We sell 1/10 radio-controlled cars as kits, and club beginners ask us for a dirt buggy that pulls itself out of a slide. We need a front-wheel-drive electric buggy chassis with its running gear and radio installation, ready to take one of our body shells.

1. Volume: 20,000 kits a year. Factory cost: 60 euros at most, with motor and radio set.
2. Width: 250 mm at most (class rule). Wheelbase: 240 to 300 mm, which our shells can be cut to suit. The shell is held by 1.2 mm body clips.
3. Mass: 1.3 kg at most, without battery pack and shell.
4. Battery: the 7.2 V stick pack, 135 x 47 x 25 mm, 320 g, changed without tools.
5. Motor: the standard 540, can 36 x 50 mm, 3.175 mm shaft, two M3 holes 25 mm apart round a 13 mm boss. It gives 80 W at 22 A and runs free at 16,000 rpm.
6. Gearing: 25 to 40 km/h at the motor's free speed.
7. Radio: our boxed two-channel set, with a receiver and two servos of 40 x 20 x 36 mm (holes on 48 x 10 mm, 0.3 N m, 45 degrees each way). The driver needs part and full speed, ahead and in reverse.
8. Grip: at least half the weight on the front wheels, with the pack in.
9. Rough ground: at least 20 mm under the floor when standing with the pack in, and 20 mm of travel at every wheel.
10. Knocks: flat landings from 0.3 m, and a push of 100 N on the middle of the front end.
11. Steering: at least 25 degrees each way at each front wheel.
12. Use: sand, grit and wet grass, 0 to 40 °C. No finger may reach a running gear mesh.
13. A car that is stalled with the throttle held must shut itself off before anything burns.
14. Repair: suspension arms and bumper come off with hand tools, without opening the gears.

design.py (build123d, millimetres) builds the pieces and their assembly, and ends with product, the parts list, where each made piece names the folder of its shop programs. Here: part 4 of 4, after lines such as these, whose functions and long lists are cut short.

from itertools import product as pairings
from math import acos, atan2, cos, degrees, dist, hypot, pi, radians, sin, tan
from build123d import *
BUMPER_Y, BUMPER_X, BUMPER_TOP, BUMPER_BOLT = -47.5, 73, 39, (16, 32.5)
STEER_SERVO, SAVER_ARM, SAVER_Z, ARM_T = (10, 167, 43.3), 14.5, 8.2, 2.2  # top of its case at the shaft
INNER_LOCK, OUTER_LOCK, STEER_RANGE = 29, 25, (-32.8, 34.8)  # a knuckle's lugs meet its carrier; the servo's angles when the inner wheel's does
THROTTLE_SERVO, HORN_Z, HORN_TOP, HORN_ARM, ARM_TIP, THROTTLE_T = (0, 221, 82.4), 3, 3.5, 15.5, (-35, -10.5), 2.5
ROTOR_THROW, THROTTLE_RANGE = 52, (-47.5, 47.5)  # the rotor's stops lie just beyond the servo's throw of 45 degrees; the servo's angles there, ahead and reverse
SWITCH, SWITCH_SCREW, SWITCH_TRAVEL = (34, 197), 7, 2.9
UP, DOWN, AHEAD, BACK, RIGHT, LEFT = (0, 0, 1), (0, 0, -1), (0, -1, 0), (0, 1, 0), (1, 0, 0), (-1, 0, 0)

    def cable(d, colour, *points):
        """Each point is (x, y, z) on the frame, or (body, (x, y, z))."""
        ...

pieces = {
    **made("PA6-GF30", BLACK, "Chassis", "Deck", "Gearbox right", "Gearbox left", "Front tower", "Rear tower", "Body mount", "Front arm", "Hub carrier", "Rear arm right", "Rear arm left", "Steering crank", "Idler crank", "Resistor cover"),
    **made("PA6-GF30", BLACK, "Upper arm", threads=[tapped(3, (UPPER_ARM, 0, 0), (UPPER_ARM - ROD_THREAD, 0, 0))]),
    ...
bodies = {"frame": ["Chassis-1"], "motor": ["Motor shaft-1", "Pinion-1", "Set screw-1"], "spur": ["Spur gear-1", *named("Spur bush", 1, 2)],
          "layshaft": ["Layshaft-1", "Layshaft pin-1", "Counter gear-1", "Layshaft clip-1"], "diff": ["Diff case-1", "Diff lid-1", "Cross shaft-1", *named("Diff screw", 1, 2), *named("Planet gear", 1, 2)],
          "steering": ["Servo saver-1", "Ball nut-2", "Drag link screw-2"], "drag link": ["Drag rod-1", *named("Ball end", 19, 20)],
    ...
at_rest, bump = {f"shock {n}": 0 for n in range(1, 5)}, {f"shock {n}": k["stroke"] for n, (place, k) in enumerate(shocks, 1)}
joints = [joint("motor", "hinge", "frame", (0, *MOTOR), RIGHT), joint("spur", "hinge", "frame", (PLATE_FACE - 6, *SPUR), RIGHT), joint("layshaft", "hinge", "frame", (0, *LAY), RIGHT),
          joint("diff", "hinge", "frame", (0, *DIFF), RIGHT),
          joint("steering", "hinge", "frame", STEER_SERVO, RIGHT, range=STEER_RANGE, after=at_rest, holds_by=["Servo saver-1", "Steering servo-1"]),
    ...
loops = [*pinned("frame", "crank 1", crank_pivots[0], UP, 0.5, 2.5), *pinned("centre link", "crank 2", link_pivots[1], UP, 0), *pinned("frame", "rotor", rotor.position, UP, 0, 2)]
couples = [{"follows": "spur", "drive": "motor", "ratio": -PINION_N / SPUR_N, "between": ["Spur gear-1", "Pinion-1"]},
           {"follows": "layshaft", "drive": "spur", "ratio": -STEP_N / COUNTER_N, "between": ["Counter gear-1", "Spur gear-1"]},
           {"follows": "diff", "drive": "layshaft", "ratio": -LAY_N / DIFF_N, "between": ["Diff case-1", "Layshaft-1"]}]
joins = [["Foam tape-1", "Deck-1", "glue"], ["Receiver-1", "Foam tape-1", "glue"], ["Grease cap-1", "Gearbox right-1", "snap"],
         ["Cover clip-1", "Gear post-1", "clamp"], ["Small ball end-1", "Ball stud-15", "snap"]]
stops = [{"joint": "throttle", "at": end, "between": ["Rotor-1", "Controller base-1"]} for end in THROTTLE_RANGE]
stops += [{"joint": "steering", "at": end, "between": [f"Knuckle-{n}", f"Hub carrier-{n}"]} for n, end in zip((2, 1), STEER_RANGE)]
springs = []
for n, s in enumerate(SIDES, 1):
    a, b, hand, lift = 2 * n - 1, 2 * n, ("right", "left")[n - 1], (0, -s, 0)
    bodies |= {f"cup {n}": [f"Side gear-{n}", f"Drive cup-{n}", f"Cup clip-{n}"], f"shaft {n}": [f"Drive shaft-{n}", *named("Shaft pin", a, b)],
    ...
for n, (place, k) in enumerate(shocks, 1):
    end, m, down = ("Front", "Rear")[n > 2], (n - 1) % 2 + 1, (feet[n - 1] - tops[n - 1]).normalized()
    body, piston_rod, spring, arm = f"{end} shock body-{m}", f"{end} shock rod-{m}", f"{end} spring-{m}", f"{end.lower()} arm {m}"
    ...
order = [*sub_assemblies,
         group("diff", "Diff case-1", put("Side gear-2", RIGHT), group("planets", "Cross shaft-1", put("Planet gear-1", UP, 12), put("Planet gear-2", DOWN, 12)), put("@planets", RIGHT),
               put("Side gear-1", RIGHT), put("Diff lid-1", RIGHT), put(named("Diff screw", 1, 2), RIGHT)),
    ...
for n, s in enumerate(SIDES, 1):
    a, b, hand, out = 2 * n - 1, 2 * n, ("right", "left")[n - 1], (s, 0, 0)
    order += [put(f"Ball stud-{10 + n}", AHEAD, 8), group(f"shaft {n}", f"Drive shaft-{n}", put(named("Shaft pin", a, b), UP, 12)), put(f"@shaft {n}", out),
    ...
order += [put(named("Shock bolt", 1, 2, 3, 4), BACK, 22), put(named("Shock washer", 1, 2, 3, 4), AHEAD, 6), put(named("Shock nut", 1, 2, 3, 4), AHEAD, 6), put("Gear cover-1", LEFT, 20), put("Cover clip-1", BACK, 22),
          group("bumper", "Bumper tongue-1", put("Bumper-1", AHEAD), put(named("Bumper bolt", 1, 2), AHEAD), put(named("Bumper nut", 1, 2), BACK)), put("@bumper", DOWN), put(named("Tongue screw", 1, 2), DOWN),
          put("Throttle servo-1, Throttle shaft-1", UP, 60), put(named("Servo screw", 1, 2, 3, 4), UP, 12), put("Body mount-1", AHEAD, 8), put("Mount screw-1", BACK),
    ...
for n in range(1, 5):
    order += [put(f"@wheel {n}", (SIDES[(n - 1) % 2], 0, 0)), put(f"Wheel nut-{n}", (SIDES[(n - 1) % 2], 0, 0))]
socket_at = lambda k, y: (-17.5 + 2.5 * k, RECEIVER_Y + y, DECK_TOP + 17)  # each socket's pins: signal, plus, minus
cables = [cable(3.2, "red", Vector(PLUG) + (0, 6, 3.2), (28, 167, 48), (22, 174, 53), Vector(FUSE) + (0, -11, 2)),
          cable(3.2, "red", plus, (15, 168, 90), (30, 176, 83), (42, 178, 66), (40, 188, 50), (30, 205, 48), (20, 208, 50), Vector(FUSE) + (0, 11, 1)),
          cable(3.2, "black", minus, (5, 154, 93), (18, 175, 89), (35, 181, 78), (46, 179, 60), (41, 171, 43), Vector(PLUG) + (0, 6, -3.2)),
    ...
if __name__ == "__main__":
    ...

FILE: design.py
    for k, colour in enumerate(("white", "red", "black")):
        beside = lambda *points: [Vector(p) + (0.9 * k, 0.9 * k, 0) for p in points]
        cables += [cable(1.2, colour, socket_at(k, 9.8), *beside((-22, 123, 89), (-35, 126, 77), (-38, 140, 72), (-33, 160, 69), (-32, 180, 67), (-30, 195, 61), (-25, 203, 54)), (k - 1, THROTTLE_SERVO[1] - 10, 51)),
                   cable(1.2, colour, socket_at(k, 6.3), *beside((-25, 118, 87), (-31, 112, 80), (-30, 102, 72), (-27, 119, 71), (-30, 135, 74), (-30, 146, 64), (-28, 149, 50)), (-22, STEER_SERVO[1] - 10, STEER_SERVO[2] + k - 1))]

    product = {
        "name": "Front-wheel-drive 1/10 electric buggy chassis", "yearly": 20000, "pieces": pieces, "bodies": bodies, "joins": joins, "joints": joints, "loops": loops, "couples": couples,
        "stops": stops, "cables": cables, "springs": springs, "order": order,
        "rolls": {"along": AHEAD, "wheels": [[f"wheel {n}", f"Tyre-{n}"] for n in range(1, 5)], "driven_by": "wheel 1"},
        "spec": {"size": [238, 366, None], "grams": 1160, "volts": 7.2, "watts": 80,
                 "work": [{"drive": "steering", "by": "motor", "out": "crank 2", "travel": 60, "newtons": 100, "rated": 300}],
                 "loads": [{"joint": "motor", "newton_metres": 0.1}, {"on": "Bumper-1", "newtons": 100, "way": BACK, "at": (0, BUMPER_Y - 2.8, BUMPER_BOLT[1])}]},  # the motor at full power
        "show": [{"move": {**at_rest, "steering": 0, **move}, "seconds": seconds, "steady": "motor" in move} for move, seconds in (
            ({"switch": SWITCH_TRAVEL}, 0.2), ({"throttle": THROTTLE_RANGE[0] / 2}, 0.3), ({"motor": -720}, 0.9), ({"throttle": THROTTLE_RANGE[0], "motor": -1080}, 0.3), ({"motor": -2880}, 1),
            ({"throttle": THROTTLE_RANGE[1] / 2}, 0.4), ({"throttle": 0, "steering": STEER_RANGE[1]}, 0.6), ({"steering": STEER_RANGE[0]}, 0.9), ({}, 0.5), (bump, 0.6), ({}, 0.6))],
    }
